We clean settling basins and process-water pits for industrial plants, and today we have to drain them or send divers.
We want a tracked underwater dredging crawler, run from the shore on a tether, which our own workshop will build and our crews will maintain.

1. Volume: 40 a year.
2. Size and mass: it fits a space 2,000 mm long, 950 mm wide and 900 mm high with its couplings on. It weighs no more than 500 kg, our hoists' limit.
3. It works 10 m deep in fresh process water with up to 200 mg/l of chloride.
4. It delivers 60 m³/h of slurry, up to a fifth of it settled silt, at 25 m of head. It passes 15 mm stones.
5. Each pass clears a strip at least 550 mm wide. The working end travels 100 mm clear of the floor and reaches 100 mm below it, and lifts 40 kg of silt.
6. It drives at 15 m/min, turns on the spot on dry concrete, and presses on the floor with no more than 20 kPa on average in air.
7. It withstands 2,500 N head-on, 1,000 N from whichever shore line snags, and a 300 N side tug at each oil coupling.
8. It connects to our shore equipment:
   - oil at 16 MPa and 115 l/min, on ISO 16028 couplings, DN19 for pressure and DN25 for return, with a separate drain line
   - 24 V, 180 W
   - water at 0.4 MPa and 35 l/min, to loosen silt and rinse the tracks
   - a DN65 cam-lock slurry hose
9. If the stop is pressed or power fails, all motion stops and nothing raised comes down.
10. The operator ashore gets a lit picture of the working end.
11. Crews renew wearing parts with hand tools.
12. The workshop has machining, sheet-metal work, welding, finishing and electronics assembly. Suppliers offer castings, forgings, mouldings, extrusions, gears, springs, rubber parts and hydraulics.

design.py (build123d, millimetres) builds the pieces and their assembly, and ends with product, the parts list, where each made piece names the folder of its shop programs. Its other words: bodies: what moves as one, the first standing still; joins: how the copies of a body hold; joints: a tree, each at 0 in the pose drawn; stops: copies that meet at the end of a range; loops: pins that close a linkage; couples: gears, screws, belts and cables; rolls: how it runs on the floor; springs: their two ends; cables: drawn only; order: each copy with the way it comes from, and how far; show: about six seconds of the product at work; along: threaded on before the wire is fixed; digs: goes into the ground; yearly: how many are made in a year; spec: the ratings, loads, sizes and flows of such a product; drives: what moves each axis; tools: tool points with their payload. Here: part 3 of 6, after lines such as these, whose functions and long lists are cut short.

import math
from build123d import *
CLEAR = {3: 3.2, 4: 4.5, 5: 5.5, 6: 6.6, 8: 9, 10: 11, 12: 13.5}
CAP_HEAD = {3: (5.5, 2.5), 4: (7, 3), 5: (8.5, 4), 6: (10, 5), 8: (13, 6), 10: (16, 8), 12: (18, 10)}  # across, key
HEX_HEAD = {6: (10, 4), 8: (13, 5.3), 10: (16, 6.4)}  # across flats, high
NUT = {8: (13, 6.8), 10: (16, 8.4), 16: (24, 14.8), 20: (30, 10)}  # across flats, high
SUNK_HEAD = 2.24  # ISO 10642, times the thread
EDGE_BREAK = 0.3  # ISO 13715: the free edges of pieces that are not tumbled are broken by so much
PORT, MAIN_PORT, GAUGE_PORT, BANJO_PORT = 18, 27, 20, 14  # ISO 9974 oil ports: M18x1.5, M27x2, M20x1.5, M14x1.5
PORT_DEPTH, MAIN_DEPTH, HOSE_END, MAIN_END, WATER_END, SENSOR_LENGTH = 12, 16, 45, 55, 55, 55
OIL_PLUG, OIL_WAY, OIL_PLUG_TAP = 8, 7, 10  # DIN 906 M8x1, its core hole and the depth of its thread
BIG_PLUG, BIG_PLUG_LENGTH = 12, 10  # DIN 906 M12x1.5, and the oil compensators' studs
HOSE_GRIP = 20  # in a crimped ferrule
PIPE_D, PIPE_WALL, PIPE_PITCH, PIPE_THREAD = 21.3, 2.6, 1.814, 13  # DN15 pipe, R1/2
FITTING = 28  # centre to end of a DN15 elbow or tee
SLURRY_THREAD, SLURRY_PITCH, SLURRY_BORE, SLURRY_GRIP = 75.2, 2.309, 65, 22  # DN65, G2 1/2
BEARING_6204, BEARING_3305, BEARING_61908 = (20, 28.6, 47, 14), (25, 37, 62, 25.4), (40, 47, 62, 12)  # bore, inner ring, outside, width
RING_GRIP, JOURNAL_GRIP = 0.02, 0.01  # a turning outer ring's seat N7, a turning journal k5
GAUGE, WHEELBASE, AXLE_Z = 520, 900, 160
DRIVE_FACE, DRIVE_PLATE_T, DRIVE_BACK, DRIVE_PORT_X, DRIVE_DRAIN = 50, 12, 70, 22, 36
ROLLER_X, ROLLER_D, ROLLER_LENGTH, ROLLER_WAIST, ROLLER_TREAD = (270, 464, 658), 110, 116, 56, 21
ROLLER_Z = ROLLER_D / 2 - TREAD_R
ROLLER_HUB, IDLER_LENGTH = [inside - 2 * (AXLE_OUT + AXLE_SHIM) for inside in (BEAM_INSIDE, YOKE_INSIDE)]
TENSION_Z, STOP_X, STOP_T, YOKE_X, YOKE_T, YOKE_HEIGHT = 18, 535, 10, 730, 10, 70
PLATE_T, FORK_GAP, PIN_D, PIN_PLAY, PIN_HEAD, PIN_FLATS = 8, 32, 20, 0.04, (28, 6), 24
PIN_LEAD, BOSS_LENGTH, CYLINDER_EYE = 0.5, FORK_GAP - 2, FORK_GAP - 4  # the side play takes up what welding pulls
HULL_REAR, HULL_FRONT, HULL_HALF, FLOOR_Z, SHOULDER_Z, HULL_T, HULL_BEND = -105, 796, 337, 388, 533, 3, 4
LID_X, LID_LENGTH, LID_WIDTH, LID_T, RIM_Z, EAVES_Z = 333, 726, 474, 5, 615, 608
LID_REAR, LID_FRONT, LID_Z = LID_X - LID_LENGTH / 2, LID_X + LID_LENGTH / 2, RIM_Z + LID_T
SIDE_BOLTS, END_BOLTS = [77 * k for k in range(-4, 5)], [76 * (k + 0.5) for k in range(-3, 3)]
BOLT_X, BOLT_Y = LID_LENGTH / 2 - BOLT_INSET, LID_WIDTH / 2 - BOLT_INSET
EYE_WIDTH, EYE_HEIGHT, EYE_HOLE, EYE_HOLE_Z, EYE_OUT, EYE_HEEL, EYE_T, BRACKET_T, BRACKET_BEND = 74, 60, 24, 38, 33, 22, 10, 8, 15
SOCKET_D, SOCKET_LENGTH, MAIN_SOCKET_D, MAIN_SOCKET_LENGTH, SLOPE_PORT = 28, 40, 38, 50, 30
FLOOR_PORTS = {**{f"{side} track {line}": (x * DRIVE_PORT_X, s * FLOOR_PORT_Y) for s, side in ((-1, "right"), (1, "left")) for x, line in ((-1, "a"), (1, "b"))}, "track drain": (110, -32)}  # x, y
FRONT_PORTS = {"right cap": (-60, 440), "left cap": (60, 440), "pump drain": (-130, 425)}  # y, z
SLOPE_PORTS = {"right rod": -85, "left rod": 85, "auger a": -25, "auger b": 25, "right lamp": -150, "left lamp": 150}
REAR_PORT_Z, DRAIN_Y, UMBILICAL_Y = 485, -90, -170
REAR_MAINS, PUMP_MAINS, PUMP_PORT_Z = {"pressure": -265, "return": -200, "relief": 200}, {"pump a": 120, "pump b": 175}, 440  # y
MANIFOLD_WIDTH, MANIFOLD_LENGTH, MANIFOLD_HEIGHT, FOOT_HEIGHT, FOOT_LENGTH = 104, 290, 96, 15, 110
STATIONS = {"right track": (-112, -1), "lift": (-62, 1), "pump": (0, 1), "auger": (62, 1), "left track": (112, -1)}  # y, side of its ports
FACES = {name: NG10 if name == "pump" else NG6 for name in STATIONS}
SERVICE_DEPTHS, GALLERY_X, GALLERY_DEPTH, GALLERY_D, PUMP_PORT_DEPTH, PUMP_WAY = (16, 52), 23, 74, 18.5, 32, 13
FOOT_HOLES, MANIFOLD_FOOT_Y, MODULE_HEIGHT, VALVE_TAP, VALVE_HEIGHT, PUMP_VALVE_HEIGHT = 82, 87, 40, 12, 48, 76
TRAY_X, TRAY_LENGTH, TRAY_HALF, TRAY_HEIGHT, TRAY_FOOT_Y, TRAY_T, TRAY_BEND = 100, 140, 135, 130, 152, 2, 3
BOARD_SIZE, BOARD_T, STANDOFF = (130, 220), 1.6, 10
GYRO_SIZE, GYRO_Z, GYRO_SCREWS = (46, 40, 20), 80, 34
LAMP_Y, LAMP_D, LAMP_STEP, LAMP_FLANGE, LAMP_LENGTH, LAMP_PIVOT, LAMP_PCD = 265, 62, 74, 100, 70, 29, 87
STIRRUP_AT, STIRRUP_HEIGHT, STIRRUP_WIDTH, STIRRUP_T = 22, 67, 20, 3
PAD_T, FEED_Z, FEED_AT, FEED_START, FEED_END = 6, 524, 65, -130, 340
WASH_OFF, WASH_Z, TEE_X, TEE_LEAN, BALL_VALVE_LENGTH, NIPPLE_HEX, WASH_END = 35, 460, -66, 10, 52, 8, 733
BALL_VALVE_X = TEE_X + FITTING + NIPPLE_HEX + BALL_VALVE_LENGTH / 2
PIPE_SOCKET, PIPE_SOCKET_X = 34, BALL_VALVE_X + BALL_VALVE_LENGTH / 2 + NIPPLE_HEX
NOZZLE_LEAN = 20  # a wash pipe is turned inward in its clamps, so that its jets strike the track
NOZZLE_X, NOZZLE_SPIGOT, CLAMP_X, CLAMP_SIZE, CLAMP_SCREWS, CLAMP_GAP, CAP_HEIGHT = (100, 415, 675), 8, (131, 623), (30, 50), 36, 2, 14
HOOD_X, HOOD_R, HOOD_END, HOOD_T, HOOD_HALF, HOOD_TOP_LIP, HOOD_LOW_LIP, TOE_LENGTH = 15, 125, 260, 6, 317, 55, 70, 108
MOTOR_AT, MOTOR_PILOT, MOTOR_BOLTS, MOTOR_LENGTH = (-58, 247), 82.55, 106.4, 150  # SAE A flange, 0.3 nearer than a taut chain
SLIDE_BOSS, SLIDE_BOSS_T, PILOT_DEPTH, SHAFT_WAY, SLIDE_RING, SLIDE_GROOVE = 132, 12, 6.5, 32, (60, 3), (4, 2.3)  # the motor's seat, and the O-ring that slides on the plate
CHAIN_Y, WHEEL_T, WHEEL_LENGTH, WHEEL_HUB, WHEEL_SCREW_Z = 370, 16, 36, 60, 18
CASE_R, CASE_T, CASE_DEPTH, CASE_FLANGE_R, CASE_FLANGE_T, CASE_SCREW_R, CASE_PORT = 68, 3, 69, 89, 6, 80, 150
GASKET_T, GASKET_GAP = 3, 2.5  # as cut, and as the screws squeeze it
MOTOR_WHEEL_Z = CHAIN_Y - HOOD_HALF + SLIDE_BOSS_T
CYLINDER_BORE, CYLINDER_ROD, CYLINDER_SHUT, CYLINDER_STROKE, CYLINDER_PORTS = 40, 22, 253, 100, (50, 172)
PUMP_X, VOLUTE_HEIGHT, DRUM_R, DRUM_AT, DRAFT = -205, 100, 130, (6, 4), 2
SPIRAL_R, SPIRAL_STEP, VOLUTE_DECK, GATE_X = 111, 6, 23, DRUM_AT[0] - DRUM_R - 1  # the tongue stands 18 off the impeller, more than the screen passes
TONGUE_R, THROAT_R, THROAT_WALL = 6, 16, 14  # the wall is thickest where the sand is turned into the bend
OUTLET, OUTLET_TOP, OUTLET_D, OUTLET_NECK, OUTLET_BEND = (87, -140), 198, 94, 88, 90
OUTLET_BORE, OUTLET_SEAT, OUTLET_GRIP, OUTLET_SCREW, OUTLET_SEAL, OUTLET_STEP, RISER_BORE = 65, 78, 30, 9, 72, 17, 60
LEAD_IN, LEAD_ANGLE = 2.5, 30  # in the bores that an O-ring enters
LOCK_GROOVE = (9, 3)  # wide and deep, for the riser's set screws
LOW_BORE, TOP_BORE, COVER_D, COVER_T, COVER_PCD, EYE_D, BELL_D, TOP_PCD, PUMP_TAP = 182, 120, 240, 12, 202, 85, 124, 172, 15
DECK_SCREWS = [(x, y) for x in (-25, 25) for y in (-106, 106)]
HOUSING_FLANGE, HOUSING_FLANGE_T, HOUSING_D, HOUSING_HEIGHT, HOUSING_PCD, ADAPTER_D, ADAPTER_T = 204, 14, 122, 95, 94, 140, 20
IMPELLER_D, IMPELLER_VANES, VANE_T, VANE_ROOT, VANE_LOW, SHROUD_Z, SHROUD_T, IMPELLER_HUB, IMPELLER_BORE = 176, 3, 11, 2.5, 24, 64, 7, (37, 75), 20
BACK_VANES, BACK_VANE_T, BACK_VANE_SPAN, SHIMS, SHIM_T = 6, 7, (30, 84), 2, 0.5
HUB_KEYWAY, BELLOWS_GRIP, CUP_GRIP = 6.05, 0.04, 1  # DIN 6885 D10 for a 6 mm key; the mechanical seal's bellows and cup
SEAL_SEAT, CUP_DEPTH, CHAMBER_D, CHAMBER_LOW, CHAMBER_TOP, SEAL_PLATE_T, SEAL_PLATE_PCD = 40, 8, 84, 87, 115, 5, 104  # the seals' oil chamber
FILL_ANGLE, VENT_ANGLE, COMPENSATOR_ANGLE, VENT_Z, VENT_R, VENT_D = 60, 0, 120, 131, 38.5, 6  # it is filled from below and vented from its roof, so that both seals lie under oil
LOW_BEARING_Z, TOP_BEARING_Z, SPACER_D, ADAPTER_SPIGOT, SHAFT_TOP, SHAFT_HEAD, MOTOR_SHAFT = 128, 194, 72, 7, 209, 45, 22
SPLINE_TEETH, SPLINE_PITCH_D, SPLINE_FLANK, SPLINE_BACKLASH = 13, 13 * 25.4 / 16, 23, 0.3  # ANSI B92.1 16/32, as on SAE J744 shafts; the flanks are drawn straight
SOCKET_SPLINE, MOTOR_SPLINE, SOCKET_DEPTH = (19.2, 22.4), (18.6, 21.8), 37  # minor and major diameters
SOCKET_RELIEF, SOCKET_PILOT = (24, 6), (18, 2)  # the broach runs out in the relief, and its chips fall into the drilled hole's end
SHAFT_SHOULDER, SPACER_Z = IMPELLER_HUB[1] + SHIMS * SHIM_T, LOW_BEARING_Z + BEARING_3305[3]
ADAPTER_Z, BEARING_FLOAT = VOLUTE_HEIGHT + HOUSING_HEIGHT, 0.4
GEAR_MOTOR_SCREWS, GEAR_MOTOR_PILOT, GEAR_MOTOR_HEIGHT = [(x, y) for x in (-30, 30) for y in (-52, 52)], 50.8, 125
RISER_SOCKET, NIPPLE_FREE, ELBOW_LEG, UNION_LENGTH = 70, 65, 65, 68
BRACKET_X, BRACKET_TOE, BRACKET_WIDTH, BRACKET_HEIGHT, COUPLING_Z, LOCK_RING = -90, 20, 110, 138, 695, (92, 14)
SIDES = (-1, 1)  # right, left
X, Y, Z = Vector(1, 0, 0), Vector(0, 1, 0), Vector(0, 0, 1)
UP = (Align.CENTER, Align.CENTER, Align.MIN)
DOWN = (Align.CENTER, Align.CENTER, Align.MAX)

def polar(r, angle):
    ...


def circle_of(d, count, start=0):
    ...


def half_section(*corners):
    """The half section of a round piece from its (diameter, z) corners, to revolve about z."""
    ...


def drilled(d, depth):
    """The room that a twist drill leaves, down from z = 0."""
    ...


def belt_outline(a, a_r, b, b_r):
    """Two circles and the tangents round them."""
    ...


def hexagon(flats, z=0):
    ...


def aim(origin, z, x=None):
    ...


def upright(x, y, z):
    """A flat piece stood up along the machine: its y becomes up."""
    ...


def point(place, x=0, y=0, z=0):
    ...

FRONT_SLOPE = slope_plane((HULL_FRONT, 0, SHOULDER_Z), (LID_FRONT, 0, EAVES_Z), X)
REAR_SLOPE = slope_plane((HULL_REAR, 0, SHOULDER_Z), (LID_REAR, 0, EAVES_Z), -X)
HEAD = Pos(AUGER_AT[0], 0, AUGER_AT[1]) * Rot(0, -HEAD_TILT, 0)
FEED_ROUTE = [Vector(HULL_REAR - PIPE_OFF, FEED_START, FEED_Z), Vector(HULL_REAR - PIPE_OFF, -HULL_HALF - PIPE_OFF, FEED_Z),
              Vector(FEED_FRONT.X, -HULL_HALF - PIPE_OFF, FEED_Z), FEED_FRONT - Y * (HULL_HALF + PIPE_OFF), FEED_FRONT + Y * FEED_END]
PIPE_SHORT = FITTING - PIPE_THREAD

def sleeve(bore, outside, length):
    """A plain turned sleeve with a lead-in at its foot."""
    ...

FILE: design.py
def make_cylinder_rod():
    """Eye at the origin, piston toward -z."""
    back = 40 - CYLINDER_SHUT
    with BuildPart() as part:
        revolve(half_section((0, back), (CYLINDER_BORE - 0.1, back), (CYLINDER_BORE - 0.1, back + 25), (CYLINDER_ROD, back + 25), (CYLINDER_ROD, 0), (0, 0)), Axis.Z)
        Cylinder(20, CYLINDER_EYE, rotation=(90, 0, 0))
        Cylinder(PIN_D / 2 + 0.02, FORK_GAP, rotation=(90, 0, 0), mode=Mode.SUBTRACT)
    return part.part


# ================================================================ slurry pump
PARTING = VOLUTE_HEIGHT / 2
BEND_AT = Vector(OUTLET[0], OUTLET[1] + OUTLET_BEND, PARTING)  # where the duct begins to turn up
THROAT_CORNER = (SPIRAL_R + 2.5 * SPIRAL_STEP, BEND_AT.Y - 4)
OUTLET_SCREWS = [aim((*OUTLET, OUTLET_TOP - OUTLET_SCREW), Vector(polar(1, angle))) for angle in (30, 180, 290)]


def drafted(plan, half, corner):
    """A slab that narrows up and down from the parting, with rounded edges."""
    with BuildPart(mode=Mode.PRIVATE) as part:
        extrude(plan, half, taper=DRAFT)
        fillet([e for e in part.edges() if abs(abs(e.center().Z - PARTING) - half) < 0.1], corner)
        mirror(about=Plane.XY.offset(PARTING))
    return part.part


def outlet_bend(d):
    with BuildPart(mode=Mode.PRIVATE) as part:
        with BuildSketch(Plane(BEND_AT, x_dir=Z, z_dir=Y)):
            Circle(d / 2)
        revolve(axis=Axis(BEND_AT + Z * OUTLET_BEND, -X), revolution_arc=90)
    return part.part


def volute_room(top):
    """A clockwise spiral of quarter circles that runs out into the bend and up to `top`"""
    a, r, (wide, end) = SPIRAL_STEP / 2, SPIRAL_R, THROAT_CORNER
    with BuildPart() as part:
        with BuildSketch(Plane.XY.offset(PARTING)) as plan:
            with BuildLine():
                for k, centre in enumerate(((-a, a), (a, a), (a, -a))):
                    CenterArc(centre, r + k * SPIRAL_STEP, 270 - 90 * k, -90)
                tongue = (math.sqrt(r ** 2 - (end - a) ** 2) - a, end)
                Polyline((wide, -a), (wide, end), tongue)
                RadiusArc(tongue, (-a, a - r), r)
            make_face()
            fillet(plan.vertices().sort_by_distance((wide, end))[0], THROAT_R)
            fillet(plan.vertices().sort_by_distance(tongue)[0], TONGUE_R)
        add(drafted(plan.sketch, PARTING - VOLUTE_DECK, 6))
        add(outlet_bend(OUTLET_BORE))
        with Locations(aim(BEND_AT, Y, Z)):
            Cone(OUTLET_BORE / 2, 20, 50, align=UP)
        with Locations((*OUTLET, PARTING + OUTLET_BEND)):
            Cylinder(OUTLET_BORE / 2, top - PARTING - OUTLET_BEND, align=UP)
        cutwater = [e for e in part.edges().filter_by(GeomType.BSPLINE) if (e @ 0.5).X < OUTLET[0] and abs((e @ 0.5).Z - PARTING) < 15]  # where the bend leaves the spiral
        fillet(cutwater, TONGUE_R)
    return part.part


def volute_body(stock=0):
    """A drum set off toward the spiral's wide side and filled out round the throat, and the bend that rises to the outlet."""
    lobe, lobe_r = Vector(THROAT_CORNER) + Vector(-THROAT_R, THROAT_R), THROAT_R + THROAT_WALL
    with BuildPart() as part:
        with BuildSketch(Plane.XY.offset(PARTING)) as plan:
            add(belt_outline(Vector(DRUM_AT), DRUM_R, lobe, lobe_r))
        add(drafted(plan.sketch, PARTING, 8))
        add(outlet_bend(OUTLET_NECK))
        with Locations(aim(BEND_AT, Y, Z)):
            Cone(OUTLET_NECK / 2, OUTLET_NECK / 2 - 6, 60, align=UP)
        with Locations((*OUTLET, PARTING + OUTLET_BEND)):
            Cone(OUTLET_NECK / 2, OUTLET_D / 2 + 1, 20, align=UP)
        with Locations((*OUTLET, PARTING + OUTLET_BEND + 20)):
            Cone(OUTLET_D / 2 + 1, OUTLET_D / 2, OUTLET_TOP + stock - PARTING - OUTLET_BEND - 20, align=UP)
    with BuildPart() as blended:
        for side in (Keep.TOP, Keep.BOTTOM):
            half = split(part.part, Plane.XY.offset(PARTING), side, mode=Mode.PRIVATE)
            add(half.fillet(6, [e for e in half.edges().filter_by(GeomType.BSPLINE) if abs((e @ 0.5).Z - PARTING) > 1]))
    return blended.part


LEAD_WIDTH = LEAD_IN * math.tan(math.radians(LEAD_ANGLE))
RING_BORES = [(Rot(180, 0, 0), LOW_BORE), (Pos(0, 0, VOLUTE_HEIGHT), TOP_BORE), (Pos(*OUTLET, OUTLET_TOP), OUTLET_SEAT), (Pos(*OUTLET, OUTLET_TOP - OUTLET_STEP), OUTLET_SEAL)]  # mouth, diameter


def make_volute():
    """The pump's casing, with its outlet turned up beside the motor."""
    with BuildPart() as part:
        add(volute_body())
        with Locations((GATE_X, 0, PARTING)):
            Box(8, 43.4, 7, align=(Align.MIN, Align.CENTER, Align.MIN))  # the stub of the casting's gate
        add(volute_room(OUTLET_TOP + 1), mode=Mode.SUBTRACT)
        Cylinder(LOW_BORE / 2, VOLUTE_DECK + 6, align=UP, mode=Mode.SUBTRACT)
        with Locations(*circle_of(COVER_PCD, 6)):
            Cylinder(4, PUMP_TAP, align=UP, mode=Mode.SUBTRACT)
        with Locations((0, 0, VOLUTE_HEIGHT)):
            Cylinder(TOP_BORE / 2, VOLUTE_DECK + 1, align=DOWN, mode=Mode.SUBTRACT)
            with Locations(*circle_of(TOP_PCD, 6, 30)):
                Cylinder(4, PUMP_TAP, align=DOWN, mode=Mode.SUBTRACT)
        with Locations((*OUTLET, OUTLET_TOP)):
            Cylinder(OUTLET_SEAT / 2, OUTLET_STEP, align=DOWN, mode=Mode.SUBTRACT)
            Cylinder(OUTLET_SEAL / 2, OUTLET_GRIP + 1, align=DOWN, mode=Mode.SUBTRACT)  # smaller, so that the ring passes the screws' holes untouched
        for mouth, d in RING_BORES:
            with Locations(mouth):
                Cone(d / 2, d / 2 + LEAD_WIDTH, LEAD_IN, align=DOWN, mode=Mode.SUBTRACT)
        with Locations(*OUTLET_SCREWS):
            Cylinder(4, OUTLET_D, align=UP, mode=Mode.SUBTRACT)
    return part.part


CORD, GROOVE_DEPTH, GROOVE_WIDTH, SPIGOT_PLAY, COVER_PLAY = 3.5, 2.7, 4.4, 0.1, 0.4  # the pump's O-rings; the hardened cover has more play
COVER_GROOVE, HOUSING_GROOVE, SOCKET_GROOVE = 10, -10, -24
FACE_CORD, FACE_RECESS, FACE_ROOM = 2.5, 1.9, 6.2  # the O-rings at the seal plate, the adapter and the motor


def groove(bore, z):
    """An O-ring's groove in a spigot that enters that bore."""
    root = bore - 2 * GROOVE_DEPTH
    return half_section((root, z - GROOVE_WIDTH / 2), (bore + 2, z - GROOVE_WIDTH / 2), (bore + 2, z + GROOVE_WIDTH / 2), (root, z + GROOVE_WIDTH / 2))


def make_suction_cover():
    """The wear plate under the impeller."""
    spigot, top = LOW_BORE - COVER_PLAY, VANE_LOW - 1
    with BuildPart() as part:
        revolve(half_section((BELL_D, -COVER_T), (COVER_D, -COVER_T), (COVER_D, 0), (spigot, 0), (spigot, top - 2), (spigot - 2, top), (EYE_D + 6, top), (EYE_D, top - 3), (EYE_D, top - 12)), Axis.Z)
        revolve(groove(LOW_BORE, COVER_GROOVE), Axis.Z, mode=Mode.SUBTRACT)
        with Locations(*[aim((x, y, -COVER_T), -Z) for x, y in circle_of(COVER_PCD, 6)]):
            CounterSinkHole(CLEAR[8] / 2, 4 * SUNK_HEAD, counter_sink_angle=90)
        with Locations(*DECK_SCREWS):
            Hole(5)
    return part.part


def vanes(low):
    """Backward-curved vanes from the shroud down to `low`, with draft."""
    with BuildPart() as vane:
        for z in (SHROUD_Z + 1, low):
            with BuildSketch(Plane.XY.offset(z)):
                SlotArc(Edge.make_three_point_arc(polar(36, 0), polar(60, 62), polar(80, 112)), VANE_T - 2 * (SHROUD_Z - z) * math.tan(math.radians(DRAFT)))
        loft()
    return [Rot(0, 0, 360 * k / IMPELLER_VANES) * vane.part for k in range(IMPELLER_VANES)]


def back_vanes(top):
    """Radial ribs behind the shroud, up to `top`: they throw grit away from the seal, and take off most of the thrust."""
    (inner, outer), back = BACK_VANE_SPAN, SHROUD_Z + SHROUD_T
    with BuildPart() as ribs:
        with BuildSketch(Plane.XY.offset(back)), PolarLocations((inner + outer) / 2, BACK_VANES, 20):
            SlotOverall(outer - inner, BACK_VANE_T)
        extrude(amount=top - back, taper=2 * DRAFT)
    return ribs.solids()


def vane_roots(impeller):
    return [e for e in impeller.edges() if min(abs(e.center().Z - z) for z in (SHROUD_Z, SHROUD_Z + SHROUD_T)) < 0.01 and 29.5 < math.hypot((e @ 0.5).X, (e @ 0.5).Y) < IMPELLER_D / 2 - 1]


def make_impeller():
    """Semi-open, clockwise from above."""
    low, top = IMPELLER_HUB
    with BuildPart() as part:
        revolve(half_section((IMPELLER_BORE, low), (40, low), (46, SHROUD_Z - 6), (58, SHROUD_Z), (IMPELLER_D, SHROUD_Z), (IMPELLER_D, SHROUD_Z + SHROUD_T),
                             (48, SHROUD_Z + SHROUD_T), (44, top), (IMPELLER_BORE, top)), Axis.Z)
        add(vanes(VANE_LOW) + back_vanes(top))
        fillet(vane_roots(part), VANE_ROOT)
        with Locations((0, 0, low)):
            Box(IMPELLER_BORE / 2 + 2.8, HUB_KEYWAY, top - low, align=(Align.MIN, Align.CENTER, Align.MIN), mode=Mode.SUBTRACT)  # DIN 6885
    return part.part


def make_impeller_washer():
    return sleeve(CLEAR[8], 32, 5)


IMPELLER_KEY_Z, IMPELLER_KEY = 57, 32


def spline_corners(diameters, backlash=0):
    """The outline of the motor's spline, or without backlash of its socket."""
    half, slope = (math.pi * SPLINE_PITCH_D / SPLINE_TEETH / 2 - backlash) / 2, math.tan(math.radians(SPLINE_FLANK))
    flank = [(d / 2, math.degrees(math.asin((half + slope * (SPLINE_PITCH_D - d) / 2) / (d / 2)))) for d in diameters]
    return [polar(r, 360 * k / SPLINE_TEETH + s * angle) for k in range(SPLINE_TEETH) for s in SIDES for r, angle in flank[::-s]]

def make_pump_shaft():
    """Impeller seat, a journal for the seal and the fixed bearing, and a head for the floating bearing with a greased spline socket, in which the motor's shaft floats"""
    seat, journal, head, low = IMPELLER_BORE - 0.02, BEARING_3305[0] + JOURNAL_GRIP, BEARING_61908[0] + JOURNAL_GRIP, IMPELLER_HUB[0] + 1
    (bore, major), (relief, wide), floor = SOCKET_SPLINE, SOCKET_RELIEF, SHAFT_TOP - SOCKET_DEPTH
    with BuildPart() as part:
        revolve(half_section((0, low + 18), (8, low + 18), (8, low + 0.6), (8.7, low), (seat - 2, low), (seat, low + 1), (seat, SHAFT_SHOULDER), (journal - 1, SHAFT_SHOULDER), (journal, SHAFT_SHOULDER + 1),
                             (journal, LOW_BEARING_Z - 1.3), (23.9, LOW_BEARING_Z - 1.3), (23.9, LOW_BEARING_Z), (journal, LOW_BEARING_Z),  # DIN 471 groove
                             (journal, SPACER_Z), (33, SPACER_Z), (33, SPACER_Z + 8), (SHAFT_HEAD, SPACER_Z + 18), (SHAFT_HEAD, TOP_BEARING_Z), (head, TOP_BEARING_Z), (head, SHAFT_TOP - 1), (head - 2, SHAFT_TOP),
                             (major + 0.8, SHAFT_TOP), (bore, SHAFT_TOP - 1.2), (bore, floor + wide), (relief, floor + wide), (relief, floor), (SOCKET_PILOT[0], floor),
                             (SOCKET_PILOT[0], floor - SOCKET_PILOT[1]), (0, floor - SOCKET_PILOT[1])), Axis.Z)
        with BuildSketch(Plane.YZ.offset(IMPELLER_BORE / 2 - 3.5)), Locations((0, IMPELLER_KEY_Z)):
            SlotOverall(IMPELLER_KEY, 6, rotation=90)
        extrude(amount=5, mode=Mode.SUBTRACT)
        with BuildSketch(Plane.XY.offset(floor + wide - 1)):
            Polygon(*spline_corners((MOTOR_SPLINE[0], major)), align=None)
        extrude(amount=SOCKET_DEPTH, mode=Mode.SUBTRACT)
    return part.part


def make_outer_spacer():
    """Holds the lower bearing down; its neck ends just short of the floating one"""
    d, step, top, neck = SPACER_D - 0.2, ADAPTER_Z - ADAPTER_SPIGOT - SPACER_Z, TOP_BEARING_Z - BEARING_FLOAT - SPACER_Z, BEARING_61908[2] - 0.5
    with BuildPart() as part:
        revolve(half_section((56, 0), (d - 1, 0), (d, 0.5), (d, step), (neck, step), (neck, top), (56, top)), Axis.Z)
    return part.part


def make_seal_plate():
    """The oil chamber's floor, with the lower seal's seat. Its underside is z = 0"""
    rim, spigot, top = TOP_BORE - 0.5, CHAMBER_D - SPIGOT_PLAY, CHAMBER_LOW - VOLUTE_HEIGHT + VOLUTE_DECK
    with BuildPart() as part:
        revolve(half_section((28, 0), (rim - 2, 0), (rim, 1), (rim, SEAL_PLATE_T), (spigot, SEAL_PLATE_T), (spigot, top - 1), (spigot - 2, top),
                             (SEAL_SEAT + 1.5, top), (SEAL_SEAT, top - 1.5), (SEAL_SEAT, top - CUP_DEPTH), (28, top - CUP_DEPTH)), Axis.Z)
        with Locations(*[aim((x, y, 0), -Z) for x, y in circle_of(SEAL_PLATE_PCD, 4)]):
            CounterSinkHole(CLEAR[5] / 2, 2.5 * SUNK_HEAD, counter_sink_angle=90)
    return part.part


def make_seal_cup():
    """A rubber cup that holds one of the double seal's ceramic seats"""
    with BuildPart() as part:
        revolve(half_section((33, 0), (SEAL_SEAT + CUP_GRIP, 0), (SEAL_SEAT + CUP_GRIP, CUP_DEPTH), (28, CUP_DEPTH), (28, 6), (33, 6)), Axis.Z)
    return part.part


def make_seal_head():
    """Its turning part, all in the oil: two bellows and face rings with one spring between them"""
    bore, top = BEARING_3305[0] - BELLOWS_GRIP + JOURNAL_GRIP, CHAMBER_TOP - CHAMBER_LOW
    with BuildPart() as part:
        revolve(half_section((bore, 0), (32, 0), (32, 3), (42, 3), (42, top - 3), (32, top - 3), (32, top), (bore, top)), Axis.Z)
    return part.part


def make_circlip():
    """DIN 471, 25 x 1.2"""
    with BuildPart() as part:
        with BuildSketch():
            with Locations((-0.7, 0)):
                Circle(14.3)
            with Locations((14.2, -3.5), (14.2, 3.5)):
                Circle(2.4)
                Circle(1, mode=Mode.SUBTRACT)
            Circle(23.9 / 2, mode=Mode.SUBTRACT)
            Rectangle(20, 2.4, align=(Align.MIN, Align.CENTER), mode=Mode.SUBTRACT)
        extrude(amount=1.2)
    return part.part


EYE_BOLT_AT = polar(TOP_PCD / 2, 240)
FILL_PORT, VENT_PORT, COMPENSATOR_PORT = [aim((*polar(d / 2, angle), z), Vector(polar(1, angle))) for d, angle, z in (
    (HOUSING_FLANGE, FILL_ANGLE, HOUSING_FLANGE_T / 2), (HOUSING_D, VENT_ANGLE, VENT_Z - VOLUTE_HEIGHT), (HOUSING_D, COMPENSATOR_ANGLE, VENT_Z - VOLUTE_HEIGHT))]
OIL_RISERS, OIL_RISER_DEPTH = [polar(VENT_R, angle) for angle in (VENT_ANGLE, COMPENSATOR_ANGLE)], VENT_Z + 2 - CHAMBER_TOP
VENT_WAY, SEAL_PLATE_TAP = HOUSING_D / 2 - VENT_R, 13
OIL_PORTS = [(FILL_PORT, OIL_PLUG, 1, OIL_PLUG_TAP, (HOUSING_FLANGE - CHAMBER_D) / 2 + 1), (VENT_PORT, OIL_PLUG, 1, OIL_PLUG_TAP + 1, VENT_WAY),
             (COMPENSATOR_PORT, BIG_PLUG, 1.5, BIG_PLUG_LENGTH + 2, VENT_WAY)]  # mouth, thread, pitch, the thread's and the way's depth


def make_bearing_housing():
    """Closes the volute from above; holds the oil chamber, the upper seal and the fixed bearing. Its flange's underside is z = 0."""
    spigot, seat, foot, recess = TOP_BORE - SPIGOT_PLAY, BEARING_3305[2], SEAL_PLATE_T - VOLUTE_DECK, HOUSING_HEIGHT - FACE_RECESS
    roof, shoulder, step = CHAMBER_TOP - VOLUTE_HEIGHT, LOW_BEARING_Z - VOLUTE_HEIGHT, SPACER_Z - VOLUTE_HEIGHT - 1
    with BuildPart() as part:
        revolve(half_section((CHAMBER_D + FACE_ROOM, foot), (spigot - 2, foot), (spigot, foot + 2), (spigot, 0), (HOUSING_FLANGE - 2 * EDGE_BREAK, 0), (HOUSING_FLANGE, EDGE_BREAK),
                             (HOUSING_FLANGE, HOUSING_FLANGE_T - EDGE_BREAK), (HOUSING_FLANGE - 2 * EDGE_BREAK, HOUSING_FLANGE_T),
                             (HOUSING_D + 10, HOUSING_FLANGE_T), (HOUSING_D + 10, HOUSING_FLANGE_T + 3 - EDGE_BREAK), (HOUSING_D + 10 - 2 * EDGE_BREAK, HOUSING_FLANGE_T + 3),
                             (HOUSING_D + 4, HOUSING_FLANGE_T + 3), (HOUSING_D, HOUSING_FLANGE_T + 5),
                             (HOUSING_D - 1, 38), (HOUSING_D - 8, 42), (HOUSING_D - 11, HOUSING_HEIGHT),
                             (SPACER_D + FACE_ROOM, HOUSING_HEIGHT), (SPACER_D + FACE_ROOM, recess), (SPACER_D + 1, recess), (SPACER_D, recess - 0.5), (SPACER_D, step), (seat + 2, step), (seat, step - 1),
                             (seat, shoulder), (55, shoulder), (55, shoulder - 2), (36, shoulder - 2), (36, roof + CUP_DEPTH), (SEAL_SEAT, roof + CUP_DEPTH), (SEAL_SEAT, roof + 1.5), (SEAL_SEAT + 1.5, roof),
                             (CHAMBER_D, roof), (CHAMBER_D, foot + FACE_RECESS), (CHAMBER_D + FACE_ROOM, foot + FACE_RECESS)), Axis.Z)
        revolve(groove(TOP_BORE, HOUSING_GROOVE), Axis.Z, mode=Mode.SUBTRACT)
        with Locations(*circle_of(TOP_PCD, 6, 30)):
            Hole(CLEAR[8] / 2)
        with Locations(EYE_BOLT_AT):
            Hole(4)
        with Locations((0, 0, HOUSING_HEIGHT)), Locations(*circle_of(HOUSING_PCD, 4)):
            Cylinder(4, 17, align=DOWN, mode=Mode.SUBTRACT)
        with Locations((0, 0, foot)), Locations(*circle_of(SEAL_PLATE_PCD, 4)):
            Cylinder(2.5, SEAL_PLATE_TAP, align=UP, mode=Mode.SUBTRACT)
        for port, thread, _, tap, length in OIL_PORTS:
            with Locations(port):
                Cylinder(thread / 2, tap, align=DOWN, mode=Mode.SUBTRACT)
                Cylinder(OIL_WAY / 2, length, align=DOWN, mode=Mode.SUBTRACT)
        with Locations(*[aim((x, y, roof), -Z) for x, y in OIL_RISERS]):
            add(drilled(VENT_D, OIL_RISER_DEPTH), mode=Mode.SUBTRACT)
    return part.part


def make_motor_adapter():
    """Centres the motor. The upper bearing floats in its bore, and its spigot bears on the spacer."""
    spigot, low, pilot = SPACER_D - 0.05, -ADAPTER_SPIGOT, GEAR_MOTOR_PILOT + 0.05
    seat, roof = BEARING_61908[2], TOP_BEARING_Z + BEARING_61908[3] + BEARING_FLOAT - ADAPTER_Z
    with BuildPart() as part:
        revolve(half_section((seat, low + 1), (seat + 1, low), (spigot - 1, low), (spigot, low + 0.5), (spigot, 0), (ADAPTER_D, 0), (ADAPTER_D, ADAPTER_T - 1), (ADAPTER_D - 2, ADAPTER_T),
                             (pilot + FACE_ROOM, ADAPTER_T), (pilot + FACE_ROOM, ADAPTER_T - FACE_RECESS), (pilot, ADAPTER_T - FACE_RECESS), (pilot, roof), (seat, roof)), Axis.Z)
        with Locations((0, 0, ADAPTER_T)):
            with Locations(*circle_of(HOUSING_PCD, 4)):
                Hole(CLEAR[8] / 2)
                Cylinder(7.5, 9, align=DOWN, mode=Mode.SUBTRACT)
            with Locations(*GEAR_MOTOR_SCREWS):
                Hole(4)
    return part.part


GEAR_PORT_X, GEAR_MOTOR_LENGTH = 23, 104
DRAIN_PORT = aim((-GEAR_MOTOR_LENGTH / 2, 0, 32), -X, Z - Y)


def make_pump_motor():
    """Bought gear motor with two end ports and a case drain."""
    with BuildPart() as part:
        with BuildSketch():
            Circle(ADAPTER_D / 2)
            Rectangle(GEAR_MOTOR_LENGTH, ADAPTER_D + 2, mode=Mode.INTERSECT)
            with Locations(*GEAR_MOTOR_SCREWS):
                Circle(CLEAR[8] / 2, mode=Mode.SUBTRACT)
        extrude(amount=14)
        for low, top, less in ((14, GEAR_MOTOR_HEIGHT - 28, 0), (GEAR_MOTOR_HEIGHT - 28, GEAR_MOTOR_HEIGHT, 4)):
            with BuildSketch(Plane.XY.offset(low)):
                RectangleRounded(GEAR_MOTOR_LENGTH - less, 80 - less, 22)
            extrude(amount=top - low)
        Cylinder(GEAR_MOTOR_PILOT / 2, 5, align=DOWN)
        Cylinder(MOTOR_SHAFT / 2 + 0.05, 80, mode=Mode.SUBTRACT)
        with Locations((0, 0, 40)):
            Cylinder(22.1, 30.2, mode=Mode.SUBTRACT)
        with Locations(*[(s * GEAR_PORT_X, 0, GEAR_MOTOR_HEIGHT) for s in SIDES]):
            Cylinder(MAIN_PORT / 2, MAIN_DEPTH + 4, align=DOWN, mode=Mode.SUBTRACT)
        with Locations(DRAIN_PORT):
            Cylinder(PORT / 2, PORT_DEPTH + 3, align=DOWN, mode=Mode.SUBTRACT)
    return part.part


def make_pump_motor_shaft():
    """Its splined end, and the gear that keeps it in the motor"""
    with BuildPart() as part:
        with BuildSketch(Plane.XY.offset(-34)):
            Polygon(*spline_corners(MOTOR_SPLINE, SPLINE_BACKLASH), align=None)
        extrude(amount=30)
        with Locations((0, 0, -4)):
            Cylinder(MOTOR_SHAFT / 2, 44, align=UP)
        with Locations((0, 0, 40)):
            Cylinder(22, 30)
    return part.part


def make_riser_socket():
    """Turned to the hose's heading in the volute's outlet, and locked there; takes the G2 1/2 riser."""
    spigot, nose, step, top = OUTLET_SEAT - SPIGOT_PLAY, OUTLET_SEAL - SPIGOT_PLAY, 0.5 - OUTLET_STEP, RISER_SOCKET
    root, (low, high) = spigot - 2 * LOCK_GROOVE[1], [s * LOCK_GROOVE[0] / 2 - OUTLET_SCREW for s in SIDES]
    with BuildPart() as part:
        revolve(half_section((RISER_BORE, -OUTLET_GRIP), (nose - 2, -OUTLET_GRIP), (nose, 2 - OUTLET_GRIP), (nose, step), (spigot, step), (spigot, low), (root, low), (root, high), (spigot, high),
                             (spigot, 0), (OUTLET_D, 0), (OUTLET_D, 8), (90, 8), (90, top - 8), (OUTLET_D, top - 8), (OUTLET_D, top - 1), (OUTLET_D - 2, top),
                             (SLURRY_THREAD, top), (SLURRY_THREAD, top - SLURRY_GRIP - 8), (RISER_BORE, top - SLURRY_GRIP - 8)), Axis.Z)
        revolve(groove(OUTLET_SEAL, SOCKET_GROOVE), Axis.Z, mode=Mode.SUBTRACT)
    return part.part


# ================================================================ bought fittings
def ring(bore, outside, length):
    with BuildPart() as part:
        Cylinder(outside / 2, length, align=UP)
        if bore:
            Hole(bore / 2)
    return part.part


def inner_ring(bearing):
    return ring(bearing[0], bearing[1], bearing[3])


def outer_ring(bearing):
    return ring(bearing[1] + 0.4, bearing[2], bearing[3])


def make_o_ring(bore, cord):
    with BuildPart() as part:
        Torus((bore + cord) / 2, cord / 2)
    return part.part


def make_elbow(leg, outside, bead, thread, grip, bore):
    """A bought threaded elbow about its corner, with mouths toward +z and +x."""
    bend = leg - grip - 0.5 if leg - grip > outside / 2 + 1 else outside / 2 + 1
    with BuildPart() as part:
        with BuildLine(Plane.XZ) as path:
            FilletPolyline((0, leg), (0, 0), (leg, 0), radius=bend)
        with BuildSketch(Plane.XY.offset(leg)):
            Circle(outside / 2)
            Circle(bore / 2, mode=Mode.SUBTRACT)
        sweep(path=path.wire())
        with Locations((0, 0, leg), aim((leg, 0, 0), X)):
            Cylinder(bead / 2, leg / 7, align=DOWN)
            Cylinder(thread / 2, grip + 1, align=DOWN, mode=Mode.SUBTRACT)
    return part.part


def make_tee():
    """The run along x, the branch up."""
    with BuildPart() as part:
        Cylinder(13, 2 * FITTING, rotation=(0, 90, 0))
        Cylinder(12.8, FITTING, align=UP)
        with Locations(*TEE_MOUTHS):
            Cylinder(15, 7, align=DOWN)
            Cylinder(PIPE_D / 2, PIPE_THREAD + 1, align=DOWN, mode=Mode.SUBTRACT)
        Cylinder(8, 2 * FITTING, rotation=(0, 90, 0), mode=Mode.SUBTRACT)
        Cylinder(7.5, FITTING, align=UP, mode=Mode.SUBTRACT)
    return part.part


TEE_MOUTHS = [aim((-FITTING, 0, 0), -X), aim((FITTING, 0, 0), X), aim((0, 0, FITTING), Z, -X)]


def make_hex_nipple():
    with BuildPart() as part:
        extrude(hexagon(24), NIPPLE_HEX)
        with Locations((0, 0, -PIPE_THREAD)):
            Cylinder(PIPE_D / 2, NIPPLE_HEX + 2 * PIPE_THREAD, align=UP)
        Hole(7.5)
    return part.part


def make_pipe_socket():
    with BuildPart() as part:
        revolve(half_section((PIPE_D, 0), (28, 0), (28, 5), (26, 6), (26, PIPE_SOCKET - 6), (28, PIPE_SOCKET - 5), (28, PIPE_SOCKET), (PIPE_D, PIPE_SOCKET)), Axis.Z)
    return part.part


def make_ball_valve():
    """The bore along x, the stem along z."""
    with BuildPart() as part:
        Cylinder(15, 28, rotation=(0, 90, 0))
        with BuildSketch(Plane.YZ):
            RegularPolygon(13, 6, major_radius=False)
        extrude(amount=BALL_VALVE_LENGTH / 2, both=True)
        Cylinder(8, 22, align=UP)
        Sphere(10.55, mode=Mode.SUBTRACT)
        Cylinder(4.05, 30, align=UP, mode=Mode.SUBTRACT)
        Cylinder(6, BALL_VALVE_LENGTH, rotation=(0, 90, 0), mode=Mode.SUBTRACT)
        with Locations(*[aim((s * BALL_VALVE_LENGTH / 2, 0, 0), X * s) for s in SIDES]):
            Cylinder(PIPE_D / 2, PIPE_THREAD + 1, align=DOWN, mode=Mode.SUBTRACT)
    return part.part


def make_valve_lever():
    """Ball, stem and lever, open: the lever stands along +x, in line with the pipe."""
    with BuildPart() as part:
        Sphere(10.5)
        Cylinder(6, 30, rotation=(0, 90, 0), mode=Mode.SUBTRACT)
        with Locations((0, 0, 8)):
            Cylinder(4, 20, align=UP)
        with BuildSketch(Plane.XY.offset(22.1)), Locations((24, 0)):
            SlotOverall(62, 14)
        extrude(amount=4)
    return part.part


def make_hose_end(thread, grip, flats, length, hose, bore):
    """A crimped swivel hose end with its adapter: the thread below z = 0, a hexagon and the ferrule above."""
    with BuildPart() as part:
        revolve(half_section((0, -grip), (thread, -grip), (thread, 0), (thread - 2, 0), (thread - 2, 16), (hose + 4, 16), (hose + 4, length - 1), (hose + 2, length), (0, length)), Axis.Z)
        extrude(hexagon(flats), 12)
        Hole(bore / 2)
    return part.part


BENT_RISE, BENT_REACH, MAIN_RISE, LONG_RISE, MAIN_REACH, TWIN_GAP = 55, 62, 60, 120, 80, 22


def make_bent_end(thread, grip, flats, tube, hose, rise=BENT_RISE, reach=BENT_REACH):
    """A swivel hose end with a 90 degree tube, its ferrule toward +x."""
    with BuildPart() as part:
        with BuildLine(Plane.XZ) as path:
            FilletPolyline((0, 0), (0, rise), (reach, rise), radius=tube + 12)
        with BuildSketch():
            Circle(tube / 2)
        sweep(path=path.wire())
        extrude(hexagon(flats), 18)
        Cylinder(thread / 2, grip, align=DOWN)
        with Locations(aim((reach, 0, rise), X)):
            Cylinder(hose / 2 + 3, 32, align=DOWN)
            Cylinder(hose / 2, HOSE_GRIP, align=DOWN, mode=Mode.SUBTRACT)
    return part.part


def make_twin_end():
    """A swivel Y-piece with two crimped hoses side by side"""
    with BuildPart() as part:
        Cylinder(PORT / 2, PORT_DEPTH, align=DOWN)
        extrude(hexagon(24), 10)
        with BuildSketch(Plane.XY.offset(10)):
            SlotCenterToCenter(TWIN_GAP, 20)
        extrude(amount=12)
        with Locations((-TWIN_GAP / 2, 0, 22), (TWIN_GAP / 2, 0, 22)):
            Cylinder(9, HOSE_END - 22, align=UP)
    return part.part


BANJO_Z, BANJO_REACH = 10, 62


def make_banjo():
    """Banjo, hollow bolt and ferrule, the hose toward +x."""
    with BuildPart() as part:
        revolve(half_section((0, -PORT_DEPTH), (BANJO_PORT, -PORT_DEPTH), (BANJO_PORT, 0), (19, 0), (23, 5), (23, 15), (19, 20), (0, 20)), Axis.Z)
        extrude(hexagon(19, 20), 8)
        with Locations(aim((BANJO_REACH, 0, BANJO_Z), X)):
            Cylinder(5, BANJO_REACH, align=DOWN)
            Cylinder(9, 36, align=DOWN)
    return part.part


COUPLER_LENGTH, WATER_COUPLER_LENGTH, RETURN_RELIEF = 190, 135, 42
RETURN_COUPLER_LENGTH = COUPLER_LENGTH - RETURN_RELIEF + 20


def make_quick_coupler():
    """The pressure line's ISO 16028 flat-face coupling, size 19: both halves, with the umbilical's ferrule."""
    with BuildPart() as part:
        revolve(half_section((0, -MAIN_DEPTH), (MAIN_PORT, -MAIN_DEPTH), (MAIN_PORT, 0), (30, 0), (30, 45), (42, 45), (42, 62), (39, 64), (39, 84), (42, 86), (42, 95), (34, 99),
                             (34, 112), (24, 112), (24, 145), (33, 145), (33, COUPLER_LENGTH), (0, COUPLER_LENGTH)), Axis.Z)
        extrude(hexagon(36), 18)
        extrude(hexagon(36, 112), 20)
        Hole(8)
    return part.part


def make_return_coupler():
    """The return line's, size 25 and with its sleeve on the crawler's half, so that the pressure hose can't be plugged into it."""
    with BuildPart() as part:
        revolve(half_section((0, -MAIN_DEPTH), (MAIN_PORT, -MAIN_DEPTH), (MAIN_PORT, 0), (40, 0), (40, 20), (50, 24), (50, 36), (47, 38), (47, 60), (50, 62), (50, 78), (36, 78),
                             (36, 96), (28, 96), (28, 124), (34, 124), (34, RETURN_COUPLER_LENGTH), (0, RETURN_COUPLER_LENGTH)), Axis.Z)
        extrude(hexagon(41), 16)
        extrude(hexagon(41, 96), 20)
        Hole(9.5)
    return part.part


def make_return_relief():
    """In line on a swivel adapter, with its cartridge toward -x. If the return is left unlatched it blows off to the outside at 4 MPa, before any shaft seal does"""
    with BuildPart() as part:
        Cylinder(MAIN_PORT / 2, MAIN_DEPTH, align=DOWN)
        extrude(hexagon(36), 10)
        with Locations((0, 0, RETURN_RELIEF)):
            Box(38, 38, RETURN_RELIEF - 10, align=DOWN)
        with Locations(aim((-19, 0, RETURN_RELIEF - 16), -X)):
            Cylinder(14, 50, align=UP)
            with Locations((0, 0, 14)), PolarLocations(14, 4):
                Cylinder(5, 8, rotation=(0, 90, 0), mode=Mode.SUBTRACT)
        Hole(9.5)
        with Locations((0, 0, RETURN_RELIEF)):
            Cylinder(MAIN_PORT / 2, MAIN_DEPTH + 4, align=DOWN, mode=Mode.SUBTRACT)
    return part.part


def make_relief_valve():
    """Lets the hull breathe out if an oil line bursts inside it, and is pulled by its knob before the lid is opened"""
    with BuildPart() as part:
        revolve(half_section((20, -MAIN_DEPTH), (MAIN_PORT, -MAIN_DEPTH), (MAIN_PORT, 0), (34, 0), (34, 30), (30, 34), (8, 34), (8, 38), (16, 38), (16, 44), (0, 44), (0, 12), (20, 12)), Axis.Z)
        with BuildSketch():
            RegularPolygon(18, 6, major_radius=False)
            Circle(10, mode=Mode.SUBTRACT)
        extrude(amount=12)
        with Locations((0, 0, 22)), PolarLocations(17, 6):
            Cylinder(4.5, 8, rotation=(0, 90, 0), mode=Mode.SUBTRACT)
    return part.part


def make_compensator(d, length):
    """A sprung diaphragm in a can: it takes up the oil's expansion, and keeps the oil 0.2 bar above the water outside"""
    with BuildPart() as part:
        revolve(half_section((0, -BIG_PLUG_LENGTH), (BIG_PLUG, -BIG_PLUG_LENGTH), (BIG_PLUG, 8), (d - 4, 8), (d, 10), (d, length - 2), (d - 4, length), (0, length)), Axis.Z)
        extrude(hexagon(17, 1), 7)
        Hole(3)
    return part.part


TAIL_BEND, TAIL_ANGLE = 150, 34
TAIL_END = Pos(TAIL_BEND, 0, 0) * Rot(0, TAIL_ANGLE, 0) * Pos(-TAIL_BEND, 0, 0)


def make_water_coupler():
    """Quick coupling in the water supply, both halves with their ferrules, on a short tail of hose."""
    with BuildPart() as coupling:
        revolve(half_section((0, 0), (20, 0), (20, 44), (28, 46), (28, 54), (35, 56), (35, 66), (32, 68), (32, 78), (35, 80), (35, 86), (24, 90), (20, 92), (20, WATER_COUPLER_LENGTH), (0, WATER_COUPLER_LENGTH)), Axis.Z)
        extrude(hexagon(24, 24), 14)
        extrude(hexagon(24, 94), 12)
    with BuildPart() as part:
        with BuildSketch():
            Circle(8)
        revolve(axis=Axis((TAIL_BEND, 0, 0), Y), revolution_arc=TAIL_ANGLE)
        Cylinder(8, HOSE_GRIP, align=DOWN)
        with Locations(TAIL_END):
            add(coupling.part)
    return part.part


def make_pressure_sensor():
    with BuildPart() as part:
        Cylinder(GAUGE_PORT / 2, PORT_DEPTH, align=DOWN)
        extrude(hexagon(27), 9)
        Cylinder(11, SENSOR_LENGTH, align=UP)
    return part.part


GLAND_RISE, GLAND_REACH, CONNECTOR_LENGTH, UMBILICAL_D = 14, 26, 44, 11


def make_connector():
    """Bulkhead half, locking sleeve and the umbilical's moulded plug."""
    with BuildPart() as part:
        revolve(half_section((0, -9), (PORT, -9), (PORT, 0), (19, 0), (19, 9), (22, 9), (22, 26), (17, 28), (14, CONNECTOR_LENGTH), (0, CONNECTOR_LENGTH)), Axis.Z)
        extrude(hexagon(22), 6)
    return part.part


def make_cable_bush():
    """Keeps a cable off the socket's thread"""
    with BuildPart() as part:
        Cylinder(PORT / 2, 9, align=DOWN)
        extrude(hexagon(22), 5)
        Hole(UMBILICAL_D / 2)
    return part.part


def make_elbow_gland():
    """The cable leaves toward +x."""
    with BuildPart() as part:
        revolve(half_section((0, -9), (PORT, -9), (PORT, 0), (17, 0), (17, GLAND_RISE + 5), (11, GLAND_RISE + 8), (0, GLAND_RISE + 8)), Axis.Z)
        extrude(hexagon(22), 4)
        with Locations(aim((GLAND_REACH, 0, GLAND_RISE), X)):
            Cylinder(6, GLAND_REACH, align=DOWN)
            Cylinder(8, 12, align=DOWN)
    return part.part


def make_hose_union():
    """The braided hose's end: a G2 1/2 union nut from z = 0, then the ferrule."""
    with BuildPart() as part:
        revolve(half_section((0, 0), (84, 0), (84, 32), (80, 34), (80, 38), (85, 38), (85, UNION_LENGTH), (0, UNION_LENGTH)), Axis.Z)
        with BuildSketch(Plane.XY.offset(2)):
            RegularPolygon(44, 8, major_radius=False)
        extrude(amount=25)
        Hole(SLURRY_BORE / 2)
        Cylinder(SLURRY_THREAD / 2, SLURRY_GRIP + 1, align=UP, mode=Mode.SUBTRACT)
    return part.part


def make_lock_ring():
    """Clamps the cam coupling in the bracket; it has four notches for a hook spanner."""
    d, height = LOCK_RING
    with BuildPart() as part:
        revolve(half_section((SLURRY_THREAD, 0), (d, 0), (d, height - 3), (d - 6, height), (SLURRY_THREAD, height)), Axis.Z)
        with PolarLocations(d / 2, 4, 45):
            Box(6, 7, height, align=UP, mode=Mode.SUBTRACT)
    return part.part


CAM_THREAD = BRACKET_T + LOCK_RING[1] + SLURRY_GRIP


def make_cam_coupling():
    """DN65 cam-lock adapter and coupler, locked, with a hose tail, two levers and their rings."""
    with BuildPart() as part:
        revolve(half_section((SLURRY_BORE - 5, -CAM_THREAD), (SLURRY_THREAD, -CAM_THREAD), (SLURRY_THREAD, 0), (90, 0), (90, 14), (76, 14), (76, 22), (96, 22), (96, 32), (91, 34), (91, 72),
                             (86, 78), (72, 82), (72, 112), (76, 114), (72, 122), (72, 154), (76, 156), (70, 172), (SLURRY_BORE - 5, 172)), Axis.Z)
        for s in SIDES:
            with Locations((s * 52, 0, 44)):
                Box(20, 24, 26)
            with BuildSketch(Plane.XZ):
                Polygon((s * 54, 50), (s * 63, 50), (s * 60, 120), (s * 54, 120), align=None)
            extrude(amount=6, both=True)
            with Locations((s * 57, -10, 128)):
                Torus(14, 1.8, rotation=(0, 90, 0))
    return part.part


def make_eye_bolt():
    with BuildPart() as part:
        revolve(half_section((0, -11), (8, -11), (8, 0), (20, 0), (20, 3), (12, 7), (0, 7)), Axis.Z)
        with Locations((0, 0, 18)):
            Torus(13, 3.5, rotation=(90, 0, 0))
    return part.part


def make_grease_nipple():
    """DIN 71412 C, M6, its head toward +x."""
    with BuildPart() as part:
        Cylinder(3, 6, align=DOWN)
        Box(9, 9, 12, align=UP)
        with Locations(aim((0, 0, 8), X)):
            Cylinder(2.4, 10, align=UP)
        with Locations((11, 0, 8)):
            Sphere(3.25)
    return part.part


def make_key(width, height, length):
    """DIN 6885 A, along z, its underside at x = 0."""
    with BuildPart() as part:
        with BuildSketch(Plane.YZ):
            SlotOverall(length, width, rotation=90)
        extrude(amount=height)
    return part.part


def make_dowel(d, length):
    """ISO 2338"""
    with BuildPart() as part:
        Cylinder(d / 2, length, align=UP)
        chamfer(part.edges().filter_by(GeomType.CIRCLE), 1)
    return part.part


def make_screw(d, length):
    """ISO 4762"""
    head, key = CAP_HEAD[d]
    with BuildPart() as part:
        revolve(half_section((0, -length), (0.85 * d, -length), (d, 0.075 * d - length), (d, 0), (head, 0), (head, 0.9 * d), (head - 0.2 * d, d), (0, d)), Axis.Z)
        extrude(hexagon(key, 0.45 * d), d, mode=Mode.SUBTRACT)
    return part.part


def make_bolt(d, length):
    """ISO 4017"""
    with BuildPart() as part:
        extrude(hexagon(HEX_HEAD[d][0]), HEX_HEAD[d][1])
        Cylinder(d / 2, length, align=DOWN)
    return part.part


def make_sunk_screw(d, length):
    """ISO 10642"""
    with BuildPart() as part:
        revolve(half_section((0, -length), (d, -length), (d, (1 - SUNK_HEAD) * d / 2), (SUNK_HEAD * d, 0), (0, 0)), Axis.Z)
        extrude(hexagon(0.6 * d), -0.44 * d, mode=Mode.SUBTRACT)
    return part.part


def make_set_screw(d, length):
    """ISO 4026"""
    with BuildPart() as part:
        revolve(half_section((0, -length), (0.8 * d, -length), (d, 0.1 * d - length), (d, 0), (0, 0)), Axis.Z)
        extrude(hexagon(d / 2), -d / 2, mode=Mode.SUBTRACT)
    return part.part


def make_nut(d, locking=False):
    flats, height = NUT[d]
    with BuildPart() as part:
        extrude(hexagon(flats), height)
        if locking:
            Cylinder(0.46 * flats, height + 0.3 * d, align=UP)
        Hole(d / 2)
    return part.part


# ================================================================ the operator's radio transmitter, bought, lying on the lid
def make_transmitter_base():
    """Battery case, with the carrying strap beside it."""
    with BuildPart() as part:
        for z, length, width in ((0, 180, 116), (58, 206, 132)):
            with BuildSketch(Plane.XY.offset(z)):
                RectangleRounded(length, width, 22)
        loft()
        with BuildSketch(Plane.XZ.offset(22)):
            with BuildLine():
                Spline((-88, 12), (-150, 42), (-205, 44), (-215, 18), (-170, 5), (-88, 3))
            trace(line_width=3)
        extrude(amount=22, both=True)
    return part.part


def make_transmitter_case():
    with BuildPart() as part:
        for z, length, width in ((58, 228, 142), (92, 222, 134), (104, 200, 116)):
            with BuildSketch(Plane.XY.offset(z)):
                RectangleRounded(length, width, 24)
        loft(ruled=True)
        with Locations(aim((-104, -30, 84), -X)):  # key switch
            Cylinder(12, 16, align=UP)
            Box(4, 18, 32, align=UP)
        with Locations((0, -66, 58)), GridLocations(150, 0, 2, 1):  # eyes for the strap
            Box(10, 16, 36, align=UP)
    return part.part


def make_transmitter_guard():
    """Roll bar and hand guards, round three joysticks and a row of switches."""
    with BuildPart() as part:
        with Locations((0, 0, 104)):
            Box(150, 96, 2, align=UP)
        with BuildSketch(Plane.XZ.offset(-40)):
            with Locations((0, 104)):
                Trapezoid(180, 64, 80, align=(Align.CENTER, Align.MIN))
                Trapezoid(140, 50, 84, align=(Align.CENTER, Align.MIN), mode=Mode.SUBTRACT)
        extrude(amount=-14)
        with BuildSketch(Plane.YZ.offset(72), Plane.YZ.offset(-90)):
            Polygon((-50, 104), (46, 104), (46, 152), (10, 136), (-38, 132), align=None)
        extrude(amount=18)
        with Locations((0, 0, 106)):
            with GridLocations(50, 0, 3, 1):
                for k in range(4):  # bellows
                    with Locations((0, 0, 7 * k)):
                        Cone(15 - 1.5 * k, 9 - 0.2 * k, 6, align=UP)
                Cylinder(6, 36, align=UP)
                with Locations((0, 0, 34)):
                    Cone(8, 10, 18, align=UP)
            with Locations((0, -36)), GridLocations(25, 0, 5, 1):
                Cylinder(6, 8, align=UP)
            with Locations((0, 24)), GridLocations(50, 0, 2, 1):  # toggles
                Cylinder(6, 4, align=UP)
                Cylinder(2.5, 18, align=UP)
    return part.part


def make_transmitter_grip():
    """A side grip."""
    with BuildPart() as part:
        with BuildSketch(Plane.XZ.offset(-22)):
            Polygon((90, 108), (126, 108), (134, 122), (112, 152), (90, 152), (90, 140), (104, 140), (118, 120), (90, 120), align=None)
        extrude(amount=-22)
    return part.part


def make_stop_button():
    with BuildPart() as part:
        revolve(half_section((0, 0), (18, 0), (18, 8), (30, 8), (30, 15), (22, 20), (0, 21)), Axis.Z)
    return part.part


# ================================================================ where every copy sits
FLIP = Rot(180, 0, 0)


def lifted(places, z):
    return [p * Pos(0, 0, z) for p in places]


def spread(places, spots, z=0):
    return [p * Pos(*spot, z) for p in places for spot in spots]


def flipped(places):
    return [p * FLIP for p in places]


TRACKS = [Pos(0, s * GAUGE / 2, AXLE_Z) for s in SIDES]
DRIVES = [aim((0, s * (GAUGE / 2 - DRIVE_FACE), AXLE_Z), Y * s, X * -s) for s in SIDES]
ROLLERS = [t * upright(x, 0, ROLLER_Z) for t in TRACKS for x in ROLLER_X]
IDLERS = [t * aim((WHEELBASE, 0, 0), Y * s, X) for t, s in zip(TRACKS, SIDES)]
WHEEL_ENDS = [w * turn * Pos(0, 0, length / 2) for wheels, length in ((ROLLERS, ROLLER_HUB), (IDLERS, IDLER_LENGTH)) for w in wheels for turn in (Rot(), FLIP)]
ROLLER_ENDS, IDLER_ENDS = WHEEL_ENDS[:2 * len(ROLLERS)], WHEEL_ENDS[2 * len(ROLLERS):]
ADJUSTERS = [t * aim((STOP_X + STOP_T, 0, TENSION_Z), X, Y) for t in TRACKS]

WALL_FRONT, WALL_REAR = HULL_FRONT + HULL_T / 2, HULL_REAR - HULL_T / 2
SOCKETS = {
    **{name: aim((x, y, FLOOR_Z - HULL_T / 2), -Z, X) for name, (x, y) in FLOOR_PORTS.items()},
    **{name: aim((WALL_FRONT, y, z), X, Z) for name, (y, z) in FRONT_PORTS.items()},
    **{name: Location(FRONT_SLOPE) * Pos(y, SLOPE_PORT, HULL_T / 2) for name, y in SLOPE_PORTS.items()},
    "drain out": aim((WALL_REAR, DRAIN_Y, REAR_PORT_Z), -X, Z),
    "umbilical": Location(REAR_SLOPE) * Pos(-UMBILICAL_Y, SLOPE_PORT, HULL_T / 2)}
MAIN_SOCKETS = {**{name: aim((WALL_REAR, y, REAR_PORT_Z), -X, Z) for name, y in REAR_MAINS.items()}, **{name: aim((WALL_FRONT, y, PUMP_PORT_Z), X, Z) for name, y in PUMP_MAINS.items()}}
OUTSIDE, INSIDE = [{name: p * turn * Pos(0, 0, length / 2) for sockets, length in ((SOCKETS, SOCKET_LENGTH), (MAIN_SOCKETS, MAIN_SOCKET_LENGTH)) for name, p in sockets.items()} for turn in (Rot(), FLIP)]
OIL_LINES = [name for name in SOCKETS if "lamp" not in name and name != "umbilical"]

MANIFOLD = Pos(LID_X, 0, FLOOR_Z + FOOT_HEIGHT + MANIFOLD_HEIGHT)
WITH_MODULE = ("lift", "auger")
VALVES = {name: MANIFOLD * Pos(0, y, MODULE_HEIGHT * (name in WITH_MODULE)) for name, (y, side) in STATIONS.items()}
SERVICES = {f"{name} {line}": MANIFOLD * aim((side * MANIFOLD_WIDTH / 2, y + FACES[name]["ab"][1], -depth), X * side, Y)
            for name, (y, side) in STATIONS.items() for line, depth in zip("ab", [PUMP_PORT_DEPTH] if name == "pump" else SERVICE_DEPTHS)}
GALLERY_ENDS = [[MANIFOLD * aim((x, s * MANIFOLD_LENGTH / 2, -GALLERY_DEPTH), Y * s, Z) for x in (GALLERY_X, -GALLERY_X)] for s in SIDES]
TRAY = Pos(TRAY_X, 0, FLOOR_Z + FOOT_HEIGHT)

TRAY_SCREWS = spread([TRAY], [(a * FOOT_HOLES / 2, b * TRAY_FOOT_Y) for b in SIDES for a in (1, -1)], TRAY_T)
BOARD = TRAY * Pos(0, 0, TRAY_HEIGHT - TRAY_T + STANDOFF)
GYRO = TRAY * aim((0, TRAY_HALF, GYRO_Z), Y, -X)

LID = Pos(LID_X, 0, LID_Z)
CORNER_HOLES = [[(a * SIDE_BOLTS[-1], b * BOLT_Y), (a * BOLT_X, b * END_BOLTS[-1])] for a in SIDES for b in SIDES]
EYE_BOLTS = [hole for pair in CORNER_HOLES for hole in pair]
EYES = [LID * aim((Vector(a) + Vector(b)) / 2, Z, (Vector(a) - Vector(b)) * math.copysign(1, -a[0] * a[1])) for a, b in CORNER_HOLES]

STIRRUPS = [Location(FRONT_SLOPE) * Pos(s * LAMP_Y, STIRRUP_AT, HULL_T) for s in SIDES]
LAMPS = [aim(point(p, z=STIRRUP_HEIGHT) - X * LAMP_PIVOT, X, Z) for p in STIRRUPS]
FEED_WAYS = [X, *[(b - a).normalized() for a, b in zip(FEED_ROUTE, FEED_ROUTE[1:])], (3 * X + Z).normalized()]
FEED_ELBOWS = [aim(node, -FEED_WAYS[k], FEED_WAYS[k + 1]) for k, node in enumerate(FEED_ROUTE)]
FEED_PIPES = [aim(node + heading * PIPE_SHORT, heading) for node, heading in zip(FEED_ROUTE, FEED_WAYS[1:5])]
PADS = ([aim((x, -HULL_HALF - HULL_T, FEED_Z), -Y, X) for x in (0, LID_X, 2 * LID_X)] + [aim((HULL_REAR - HULL_T, -HULL_HALF + 25, FEED_Z), -X, Y)]
        + [Location(FRONT_SLOPE) * Pos(s * 200, FEED_AT, HULL_T) for s in SIDES])
WASH_LINES = [Pos(0, s * (HULL_HALF + HULL_T + WASH_OFF), WASH_Z) for s in SIDES]
NOZZLE_ROWS = [w * Rot(-s * NOZZLE_LEAN, 0, 0) for w, s in zip(WASH_LINES, SIDES)]
TEES = [w * Pos(TEE_X, 0, 0) * Rot(-s * TEE_LEAN, 0, 0) for w, s in zip(WASH_LINES, SIDES)]
BALL_VALVES = [w * aim((BALL_VALVE_X, 0, 0), Y * s, X) for w, s in zip(WASH_LINES, SIDES)]
WATER_TAIL = TEES[0] * TEE_MOUTHS[2] * aim((BENT_REACH, 0, BENT_RISE), X, Z) * Rot(0, 0, 23)
CLAMPS = [w * aim((x, 0, 0), Y * s, X) for w, s in zip(WASH_LINES, SIDES) for x in CLAMP_X]

KEY_WAY = -Vector(MOTOR_AT[0], 0, MOTOR_AT[1]).normalized()
AUGER_ENDS = [HEAD * aim((0, 0, 0), Y * s, KEY_WAY) for s in SIDES]
UNITS = [HEAD * aim((0, s * (HOOD_HALF + PLATE_T), 0), Y * s, X) for s in SIDES]
MOTOR_SLIDE = HEAD * aim((MOTOR_AT[0], HOOD_HALF - SLIDE_BOSS_T, MOTOR_AT[1]), Y, -KEY_WAY)
AUGER_MOTOR = MOTOR_SLIDE * Rot(0, 0, 90)
MOTOR_HOLES = [(s * MOTOR_BOLTS / 2, 0) for s in SIDES]
CHAIN_WHEELS = [AUGER_ENDS[1] * Pos(0, 0, CHAIN_Y), MOTOR_SLIDE * Pos(0, 0, MOTOR_WHEEL_Z) * FLIP]
CASE = HEAD * aim((0, HOOD_HALF + PLATE_T, 0), Y, -KEY_WAY)
CASE_RIM = CASE * Pos(0, 0, GASKET_GAP + CASE_FLANGE_T)
